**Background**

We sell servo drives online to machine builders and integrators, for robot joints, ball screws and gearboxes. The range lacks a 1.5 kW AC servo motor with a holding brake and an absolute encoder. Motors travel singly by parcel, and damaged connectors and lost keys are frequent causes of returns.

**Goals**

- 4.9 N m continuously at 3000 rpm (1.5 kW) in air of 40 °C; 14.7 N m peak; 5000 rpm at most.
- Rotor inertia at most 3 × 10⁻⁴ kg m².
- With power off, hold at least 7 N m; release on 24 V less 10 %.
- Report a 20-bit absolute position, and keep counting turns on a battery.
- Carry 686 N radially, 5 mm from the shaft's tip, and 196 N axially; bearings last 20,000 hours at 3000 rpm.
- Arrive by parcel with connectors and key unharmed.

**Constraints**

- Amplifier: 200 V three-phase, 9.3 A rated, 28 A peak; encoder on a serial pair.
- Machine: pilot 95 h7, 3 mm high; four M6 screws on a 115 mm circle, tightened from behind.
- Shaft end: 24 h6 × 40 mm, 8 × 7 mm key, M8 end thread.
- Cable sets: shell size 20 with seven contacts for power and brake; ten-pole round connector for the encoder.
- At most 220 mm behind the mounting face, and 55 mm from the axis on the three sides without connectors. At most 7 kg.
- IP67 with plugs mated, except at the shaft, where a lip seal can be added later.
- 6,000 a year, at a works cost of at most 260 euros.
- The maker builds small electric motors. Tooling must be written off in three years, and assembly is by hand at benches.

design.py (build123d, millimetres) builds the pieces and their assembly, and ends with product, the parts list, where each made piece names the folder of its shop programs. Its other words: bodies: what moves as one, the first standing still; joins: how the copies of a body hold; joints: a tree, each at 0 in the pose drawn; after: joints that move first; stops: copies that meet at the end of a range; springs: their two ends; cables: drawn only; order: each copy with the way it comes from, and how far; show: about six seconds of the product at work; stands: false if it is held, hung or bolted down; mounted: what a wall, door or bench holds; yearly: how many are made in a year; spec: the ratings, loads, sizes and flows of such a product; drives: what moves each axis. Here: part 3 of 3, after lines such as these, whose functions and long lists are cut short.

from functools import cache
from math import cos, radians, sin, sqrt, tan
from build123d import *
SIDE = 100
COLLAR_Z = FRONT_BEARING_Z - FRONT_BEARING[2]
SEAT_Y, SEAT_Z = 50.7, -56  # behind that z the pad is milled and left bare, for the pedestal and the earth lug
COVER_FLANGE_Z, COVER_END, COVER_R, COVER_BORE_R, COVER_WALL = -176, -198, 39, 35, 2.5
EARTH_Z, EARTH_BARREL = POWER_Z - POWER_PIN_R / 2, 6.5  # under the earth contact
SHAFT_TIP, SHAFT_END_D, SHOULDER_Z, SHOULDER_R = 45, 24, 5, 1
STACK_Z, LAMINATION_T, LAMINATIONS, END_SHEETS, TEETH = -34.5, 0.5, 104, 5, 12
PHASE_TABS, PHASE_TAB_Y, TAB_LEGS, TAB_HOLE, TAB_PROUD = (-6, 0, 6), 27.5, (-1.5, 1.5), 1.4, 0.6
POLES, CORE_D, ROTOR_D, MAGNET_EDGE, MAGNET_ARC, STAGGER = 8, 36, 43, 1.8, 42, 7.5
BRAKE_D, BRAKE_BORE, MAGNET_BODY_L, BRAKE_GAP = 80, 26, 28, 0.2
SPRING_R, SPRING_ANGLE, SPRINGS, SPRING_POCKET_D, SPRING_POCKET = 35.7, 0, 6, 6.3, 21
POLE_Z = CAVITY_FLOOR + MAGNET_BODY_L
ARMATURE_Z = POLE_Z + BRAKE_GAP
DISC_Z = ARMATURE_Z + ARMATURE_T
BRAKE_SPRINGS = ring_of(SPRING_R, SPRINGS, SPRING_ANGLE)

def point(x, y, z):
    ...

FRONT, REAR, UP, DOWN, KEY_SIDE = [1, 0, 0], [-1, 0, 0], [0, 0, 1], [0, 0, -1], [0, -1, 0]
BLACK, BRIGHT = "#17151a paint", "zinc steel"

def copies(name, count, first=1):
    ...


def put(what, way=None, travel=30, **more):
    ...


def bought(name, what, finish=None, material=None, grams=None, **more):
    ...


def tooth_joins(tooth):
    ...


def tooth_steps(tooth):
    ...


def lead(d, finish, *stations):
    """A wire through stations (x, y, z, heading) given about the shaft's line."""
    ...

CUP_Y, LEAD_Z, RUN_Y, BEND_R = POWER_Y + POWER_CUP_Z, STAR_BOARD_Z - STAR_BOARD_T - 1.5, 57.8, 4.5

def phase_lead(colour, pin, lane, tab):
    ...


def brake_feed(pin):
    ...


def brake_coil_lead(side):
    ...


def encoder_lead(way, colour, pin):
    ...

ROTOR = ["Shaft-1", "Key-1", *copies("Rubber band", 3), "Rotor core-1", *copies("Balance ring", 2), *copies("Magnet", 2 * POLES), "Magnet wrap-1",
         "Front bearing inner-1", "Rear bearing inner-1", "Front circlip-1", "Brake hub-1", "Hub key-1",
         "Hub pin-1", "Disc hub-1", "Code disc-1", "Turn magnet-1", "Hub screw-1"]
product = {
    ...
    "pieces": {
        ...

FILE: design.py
        **bought("Turn magnet", "diametrically magnetised NdFeB ring N35SH, 20 x 12 x 1.5, nickel plated", "nickel", "neodymium magnet", 2.2),
        **bought("Encoder socket", "JST GH board socket SM07B-GHS-TB, 1 A", "#e6e0d0 plastic", "PA6", 0.3),
        **bought("Encoder plug", "JST GH plug GHR-07V-S, 1 A", "white plastic", "PA6", 0.2),
        **bought("Flange bolt", "ISO4762 M5x16", "blackened steel"),
        **bought("Housing bolt", "ISO4762 M5x55", "blackened steel"),
        **bought("Cover screw", "ISO4762 M4x25", "blackened steel"),
        **bought("Retainer screw", "ISO4762 M4x22", BRIGHT),
        **bought("Brake screw", "ISO4762 M3x10"),
        **bought("Plate screw", "ISO7380 M4x25"),
        **bought("Bracket screw", "ISO4762 M3x8"),
        **bought("Hub screw", "ISO4762 M4x16", "stainless steel", "stainless steel 316"),  # A4-70
        **bought("Board screw", "ISO7045 M2.5x6"),
        **bought("Block screw", "ISO7045 M3x8"),
        **bought("Earth screw", "ISO7045 M4x8"),
        **bought("Pedestal screw", "ISO7045 M3x12", BRIGHT),
        **bought("Pillar screw", "ISO4762 M4x12"),
        **bought("Lid screw", "ISO7045 M3x8", BRIGHT),
        **bought("Power screw", "ISO7045 M3x10", BRIGHT),
        **bought("Encoder screw", "ISO7045 M3x8", BRIGHT),
        **bought("Stator pin", "ISO2338 3x8"),
        **bought("Hub pin", "ISO2338 2.5x6"),
        **bought("Board pin", "ISO2338 2.5x6"),
        **bought("Washer", "ISO7089 M3", BRIGHT),
        **bought("Lug washer", "ISO7089 M4", BRIGHT),
        **bought("Bolt washer", "spring lock washer JIS B 1251 M5, pressed flat", "blackened steel", "steel", 0.4),
        **bought("Cover washer", "spring lock washer JIS B 1251 M4, pressed flat", "blackened steel", "steel", 0.2),
        **bought("Lock washer", "spring lock washer JIS B 1251 M3, pressed flat", BRIGHT, "steel", 0.1),
        **bought("Sealing washer", "sealing ring DIN 7603 A 4 x 8 x 1", "aluminium", "aluminium", 0.1),
        **bought("Earth washer", "spring lock washer JIS B 1251 M4, pressed flat", BRIGHT, "steel", 0.2),
        **bought("Encoder washer", "small washer ISO 7092 M3", BRIGHT, "steel", 0.1),
    },
    "bodies": {"stator": [], "rotor": ROTOR, "armature": ["Armature-1"], "brake disc": ["Friction disc-1"]},
    # The sheets of a tooth are bonded by their varnish, and the resin bonds teeth, insulators, liners and coils to each other and to the frame.
    # The frame is shrunk on at 150 C; it grips the ring of teeth and no single sheet, so this fit stands in the sizes only
    # Screws without a lock washer go in with thread-locker, which has no join of its own
    "joins": [
        *[join for tooth in range(TEETH) for join in tooth_joins(tooth)],
        ["Stator potting-1", "Stator frame-1", "glue"], ["Stator pin-1", "Stator frame-1", "press"],
        *[[tab, "Connection board-1", "solder"] for tab in copies("Phase terminal", 3)],
        *[[piece, "Shaft-1", "press"] for piece in ("Rotor core-1", *copies("Balance ring", 2), "Front bearing inner-1", "Rear bearing inner-1", "Hub pin-1")],
        ["Brake hub-1", "Shaft-1", "glue"],  # the key drives it; retaining adhesive keeps it against its shoulder
        *[[magnet, "Rotor core-1", "glue"] for magnet in copies("Magnet", 2 * POLES)],
        *[["Magnet wrap-1", end, "glue"] for end in copies("Balance ring", 2)],
        *[[band, piece, "tie"] for band in copies("Rubber band", 3) for piece in ("Shaft-1", "Key-1")],
        ["Front circlip-1", "Shaft-1", "snap"],
        ["Brake coil-1", "Magnet body-1", "glue"], ["Brake potting-1", "Magnet body-1", "glue"],
        ["Lead bush-1", "Stator frame-1", "press"],
        ["Code disc-1", "Disc hub-1", "glue"], ["Turn magnet-1", "Disc hub-1", "glue"],  # a flexible adhesive, as the hub grows more than glass and magnet
        *[[pin, "Rear bracket-1", "press"] for pin in copies("Board pin", 2)],
        *[[piece, "Encoder board-1", "solder"] for piece in (*copies("Read head", 2), "Encoder socket-1")],
        ["Encoder plug-1", "Encoder socket-1", "press"], ["Brake plug-1", "Terminal block-1", "press"],  # each is held by its own latch
        ["Power cap-1", "Power receptacle-1", "press"], ["Encoder cap-1", "Encoder receptacle-1", "press"],
        ["Rating label-1", "Stator frame-1", "glue"], ["Side label-1", "Stator frame-1", "glue"], ["Rear label-1", "Encoder cover-1", "glue"],
    ],
    "joints": [
        {"name": "shaft", "type": "hinge", "on": "stator", "moves": "rotor", "at": point(0, 0, COLLAR_Z), "axis": FRONT, "after": {"brake": BRAKE_GAP}},
        {"name": "brake", "type": "slide", "on": "stator", "moves": "armature", "at": point(0, 0, ARMATURE_Z), "axis": REAR, "range": [0, BRAKE_GAP]},
        {"name": "disc float", "type": "slide", "on": "rotor", "moves": "brake disc", "at": point(0, 0, DISC_Z), "axis": REAR, "range": [0, BRAKE_GAP],
         "after": {"brake": BRAKE_GAP}},
    ],
    "stops": [{"joint": "brake", "at": 0, "between": ["Armature-1", "Friction disc-1"]}, {"joint": "brake", "at": BRAKE_GAP, "between": ["Armature-1", "Magnet body-1"]},
              {"joint": "disc float", "at": 0, "between": ["Friction disc-1", "Fixed plate-1"]},
              {"joint": "disc float", "at": BRAKE_GAP, "between": ["Friction disc-1", "Armature-1"]}],
    "springs": [{"copy": f"Brake spring-{n + 1}", "from": ["stator", point(x, y, POLE_Z - SPRING_POCKET)], "to": ["armature", point(x, y, ARMATURE_Z)]}
                for n, (x, y) in enumerate(BRAKE_SPRINGS)],
    "drives": [{"joint": "shaft", "by": ["Coil-1", "Magnet-1"], "rated": 4.9, "peak": 14.7, "speed": 30000, "brake": True}],
    # Rails, all from the amplifier's cabinet, which also holds the fuses, the overload cut-out, the stop circuit, the brake relay and the battery:
    #   200 V three-phase, 9.3 A rated, 28 A peak: power receptacle, three leads of 1.5 mm2, connection board, 12 coils in star
    #   protective earth: power receptacle and its shell, one lead of 1.5 mm2, earth screw on the frame's bare seat, which the pedestal stands on too
    #   24 V DC, 0.5 A: power receptacle, two leads of 0.5 mm2, brake plug, terminal block, brake coil; without it the springs apply the brake
    #   5 V DC, 0.15 A, and 3.6 V from the battery: encoder receptacle, seven leads with the serial pair and the shield, encoder board, 3.3 V to its read heads
    # Phase leads and brake feed are cast into the stator's resin. Their crimped pins snap into the receptacle and the brake plug, and come out with a tool.
    # Each lead to the power receptacle is 40 longer than drawn and lies folded in the pedestal, so that the receptacle can be lifted
    "cables": [
        phase_lead("red", 4, -2.7, PHASE_TABS[0]), phase_lead("white", 3, 0, PHASE_TABS[1]), phase_lead("black", 6, 2.7, PHASE_TABS[2]),
        lead(2.4, "green", (EARTH_BARREL, CUP_Y, EARTH_Z, DOWN), (EARTH_BARREL, SEAT_Y + 5, EARTH_Z, DOWN)),
        brake_feed(1), brake_feed(5), brake_coil_lead(1), brake_coil_lead(-1),
        *[encoder_lead(way, colour, pin) for way, (colour, pin) in enumerate(zip(("green", "white", "orange", "blue", "grey", "black", "red"), (3, 0, 7, 4, 2, 9, 6)))],
    ],
    "order": [
        *[tooth_steps(tooth) for tooth in range(TEETH)],
        {"group": "wound stator", "steps": [
            put("@tooth 1"), *[put(f"@tooth {n}", FRONT, 80) for n in range(2, TEETH + 1)],
            put("Connection board-1", REAR, 10), put(copies("Phase terminal", 3), REAR, 10)]},

        {"group": "rotor", "steps": [
            put("Shaft-1"), put("Balance ring-1", REAR, 150), put("Rotor core-1", REAR, 150), put(copies("Magnet", POLES), REAR, 150),
            put(copies("Magnet", POLES, POLES + 1), REAR, 120), put("Balance ring-2", REAR, 90), put("Magnet wrap-1", in_place="wound"),
            put("Hub key-1", KEY_SIDE, 10), put("Brake hub-1", REAR, 75), put("Hub pin-1", REAR, 15)]},
        {"group": "drive end", "steps": [
            put("Front flange-1"), put(["Front bearing inner-1", "Front bearing outer-1"], REAR), put("Bearing retainer-1", REAR),
            put(copies("Sealing washer", 3), FRONT), put(copies("Retainer screw", 3), FRONT), put("@rotor", REAR, 80), put("Front circlip-1", FRONT, 55), put("Flange seal-1", REAR, 170)]},
        {"group": "brake magnet", "steps": [put("Magnet body-1"), put("Brake coil-1", FRONT), put("Brake potting-1", in_place="poured")]},
        # The disc is centred on a splined mandrel until the plate is screwed down
        {"group": "brake", "steps": [
            put("Brake housing-1"), put("Lead guard-1", path=[[4, 0, 0], [0, 0, -12], [30, 0, 0]]), put("Terminal block-1", UP), put("Block screw-1", UP),
            put("@brake magnet", FRONT, 50), put(copies("Brake screw", 3), REAR), put(copies("Brake spring", SPRINGS), FRONT, 45),
            put(copies("Brake spacer", 3), FRONT), put("Armature-1", FRONT), put("Friction disc-1", FRONT), put("Fixed plate-1", FRONT),
            put(copies("Plate screw", 3), FRONT, 35), put("Frame seal-1", FRONT)]},
        {"group": "code wheel", "steps": [put("Disc hub-1"), put("Code disc-1", REAR, 10), put("Turn magnet-1", REAR, 10)]},
        {"group": "bracket", "steps": [put("Rear bracket-1"), put(copies("Board pin", 2), REAR, 10)]},
        {"group": "board", "steps": [put("Encoder board-1"), put(copies("Read head", 2), FRONT, 10), put("Encoder socket-1", REAR, 10)]},
        {"group": "cover", "steps": [
            put("Encoder cover-1"), put("Encoder gasket-1", UP), put("Encoder receptacle-1", UP), put(copies("Encoder washer", 4), UP), put(copies("Encoder screw", 4), UP)]},
        # The top tooth's notch slides along the dowel until the stack stands on the shoulder. The frame's holes are plugged while the resin is poured.
        put("Stator frame-1"), put("Stator pin-1", UP, 10), put("@wound stator", REAR, 100), put("Lead bush-1", UP), put("Stator potting-1", in_place="poured"),
        put("@drive end", FRONT, 180), put(copies("Flange bolt", 4), FRONT),
        # The brake goes on lifted, with 24 V on its socket, so that the disc is free; the rotor runs on centres and is turned until the bevelled teeth meet
        put("@brake", REAR, 80), put(copies("Bolt washer", 4), REAR), put(copies("Housing bolt", 4), REAR, 70),
        put(["Rear bearing inner-1", "Rear bearing outer-1"], REAR), put("Wave washer-1", REAR), put("Bracket seal-1", REAR), put("@bracket", REAR),
        put(copies("Bracket screw", 3), REAR), put("@code wheel", REAR), put("Hub screw-1", REAR),
        put("@board", REAR), put(copies("Board screw", 3), REAR), put("Encoder plug-1", DOWN, 12), put("Cover seal-1", REAR), put("@cover", REAR),
        put(copies("Cover washer", 4), REAR), put(copies("Cover screw", 4), REAR, 45),
        put("Brake plug-1", UP), put("Lid gasket-1", UP), put("Box lid-1", UP), put(copies("Washer", 4), UP), put(copies("Lock washer", 4), UP), put(copies("Lid screw", 4), UP),
        put("Earth lug-1", UP), put("Lug washer-1", UP), put("Earth washer-1", UP), put("Earth screw-1", UP), put("Pedestal gasket-1", UP), put("Pedestal-1", UP),
        put([*copies("Lock washer", 2, 5), "Earth washer-2"], UP), put([*copies("Pedestal screw", 2), "Pillar screw-1"], UP, 40),
        put("Power gasket-1", UP), put("Power receptacle-1", UP), put(copies("Washer", 4, 5), UP), put(copies("Lock washer", 4, 7), UP), put(copies("Power screw", 4), UP),
        put("Rating label-1", UP), put("Side label-1", [0, 1, 0]), put("Rear label-1", REAR), put("Key-1", KEY_SIDE, 10),
        put(copies("Rubber band", 3), in_place="wound"), put(["Power cap-1", "Encoder cap-1"], UP),
    ],
    "show": [{"move": {"brake": BRAKE_GAP}, "seconds": 0.4}, {"move": {"disc float": BRAKE_GAP / 2}, "seconds": 0.2}, {"move": {"shaft": 900}, "seconds": 2.4},
             {"move": {"shaft": 810}, "seconds": 0.6}, {"move": {"shaft": 720}, "seconds": 0.6}, {"move": {"shaft": 0}, "seconds": 1.6},
             {"move": {"disc float": 0}, "seconds": 0.2}, {"move": {"brake": 0}, "seconds": 0.3}],
    # IP67 holds with both plugs mated, and not at the shaft, which has only its bearing's seals
    "spec": {"size": [SHAFT_TIP - COVER_END, SIDE, None], "grams": 6000, "volts": 200, "watts": 1500, "ip": 67,
             "mates": [["Front flange-1", "PCD 115"], ["Shaft-1", "M8"]],
             "loads": [{"on": "Shaft-1", "newtons": 686, "way": DOWN, "at": point(0, 0, SHAFT_TIP - 5)}, {"on": "Shaft-1", "newtons": 196, "way": REAR, "at": point(0, 0, SHAFT_TIP)},
                       {"joint": "shaft", "newton_metres": 14.7}]},
    "stands": False, "mounted": ["Front flange-1"],
}
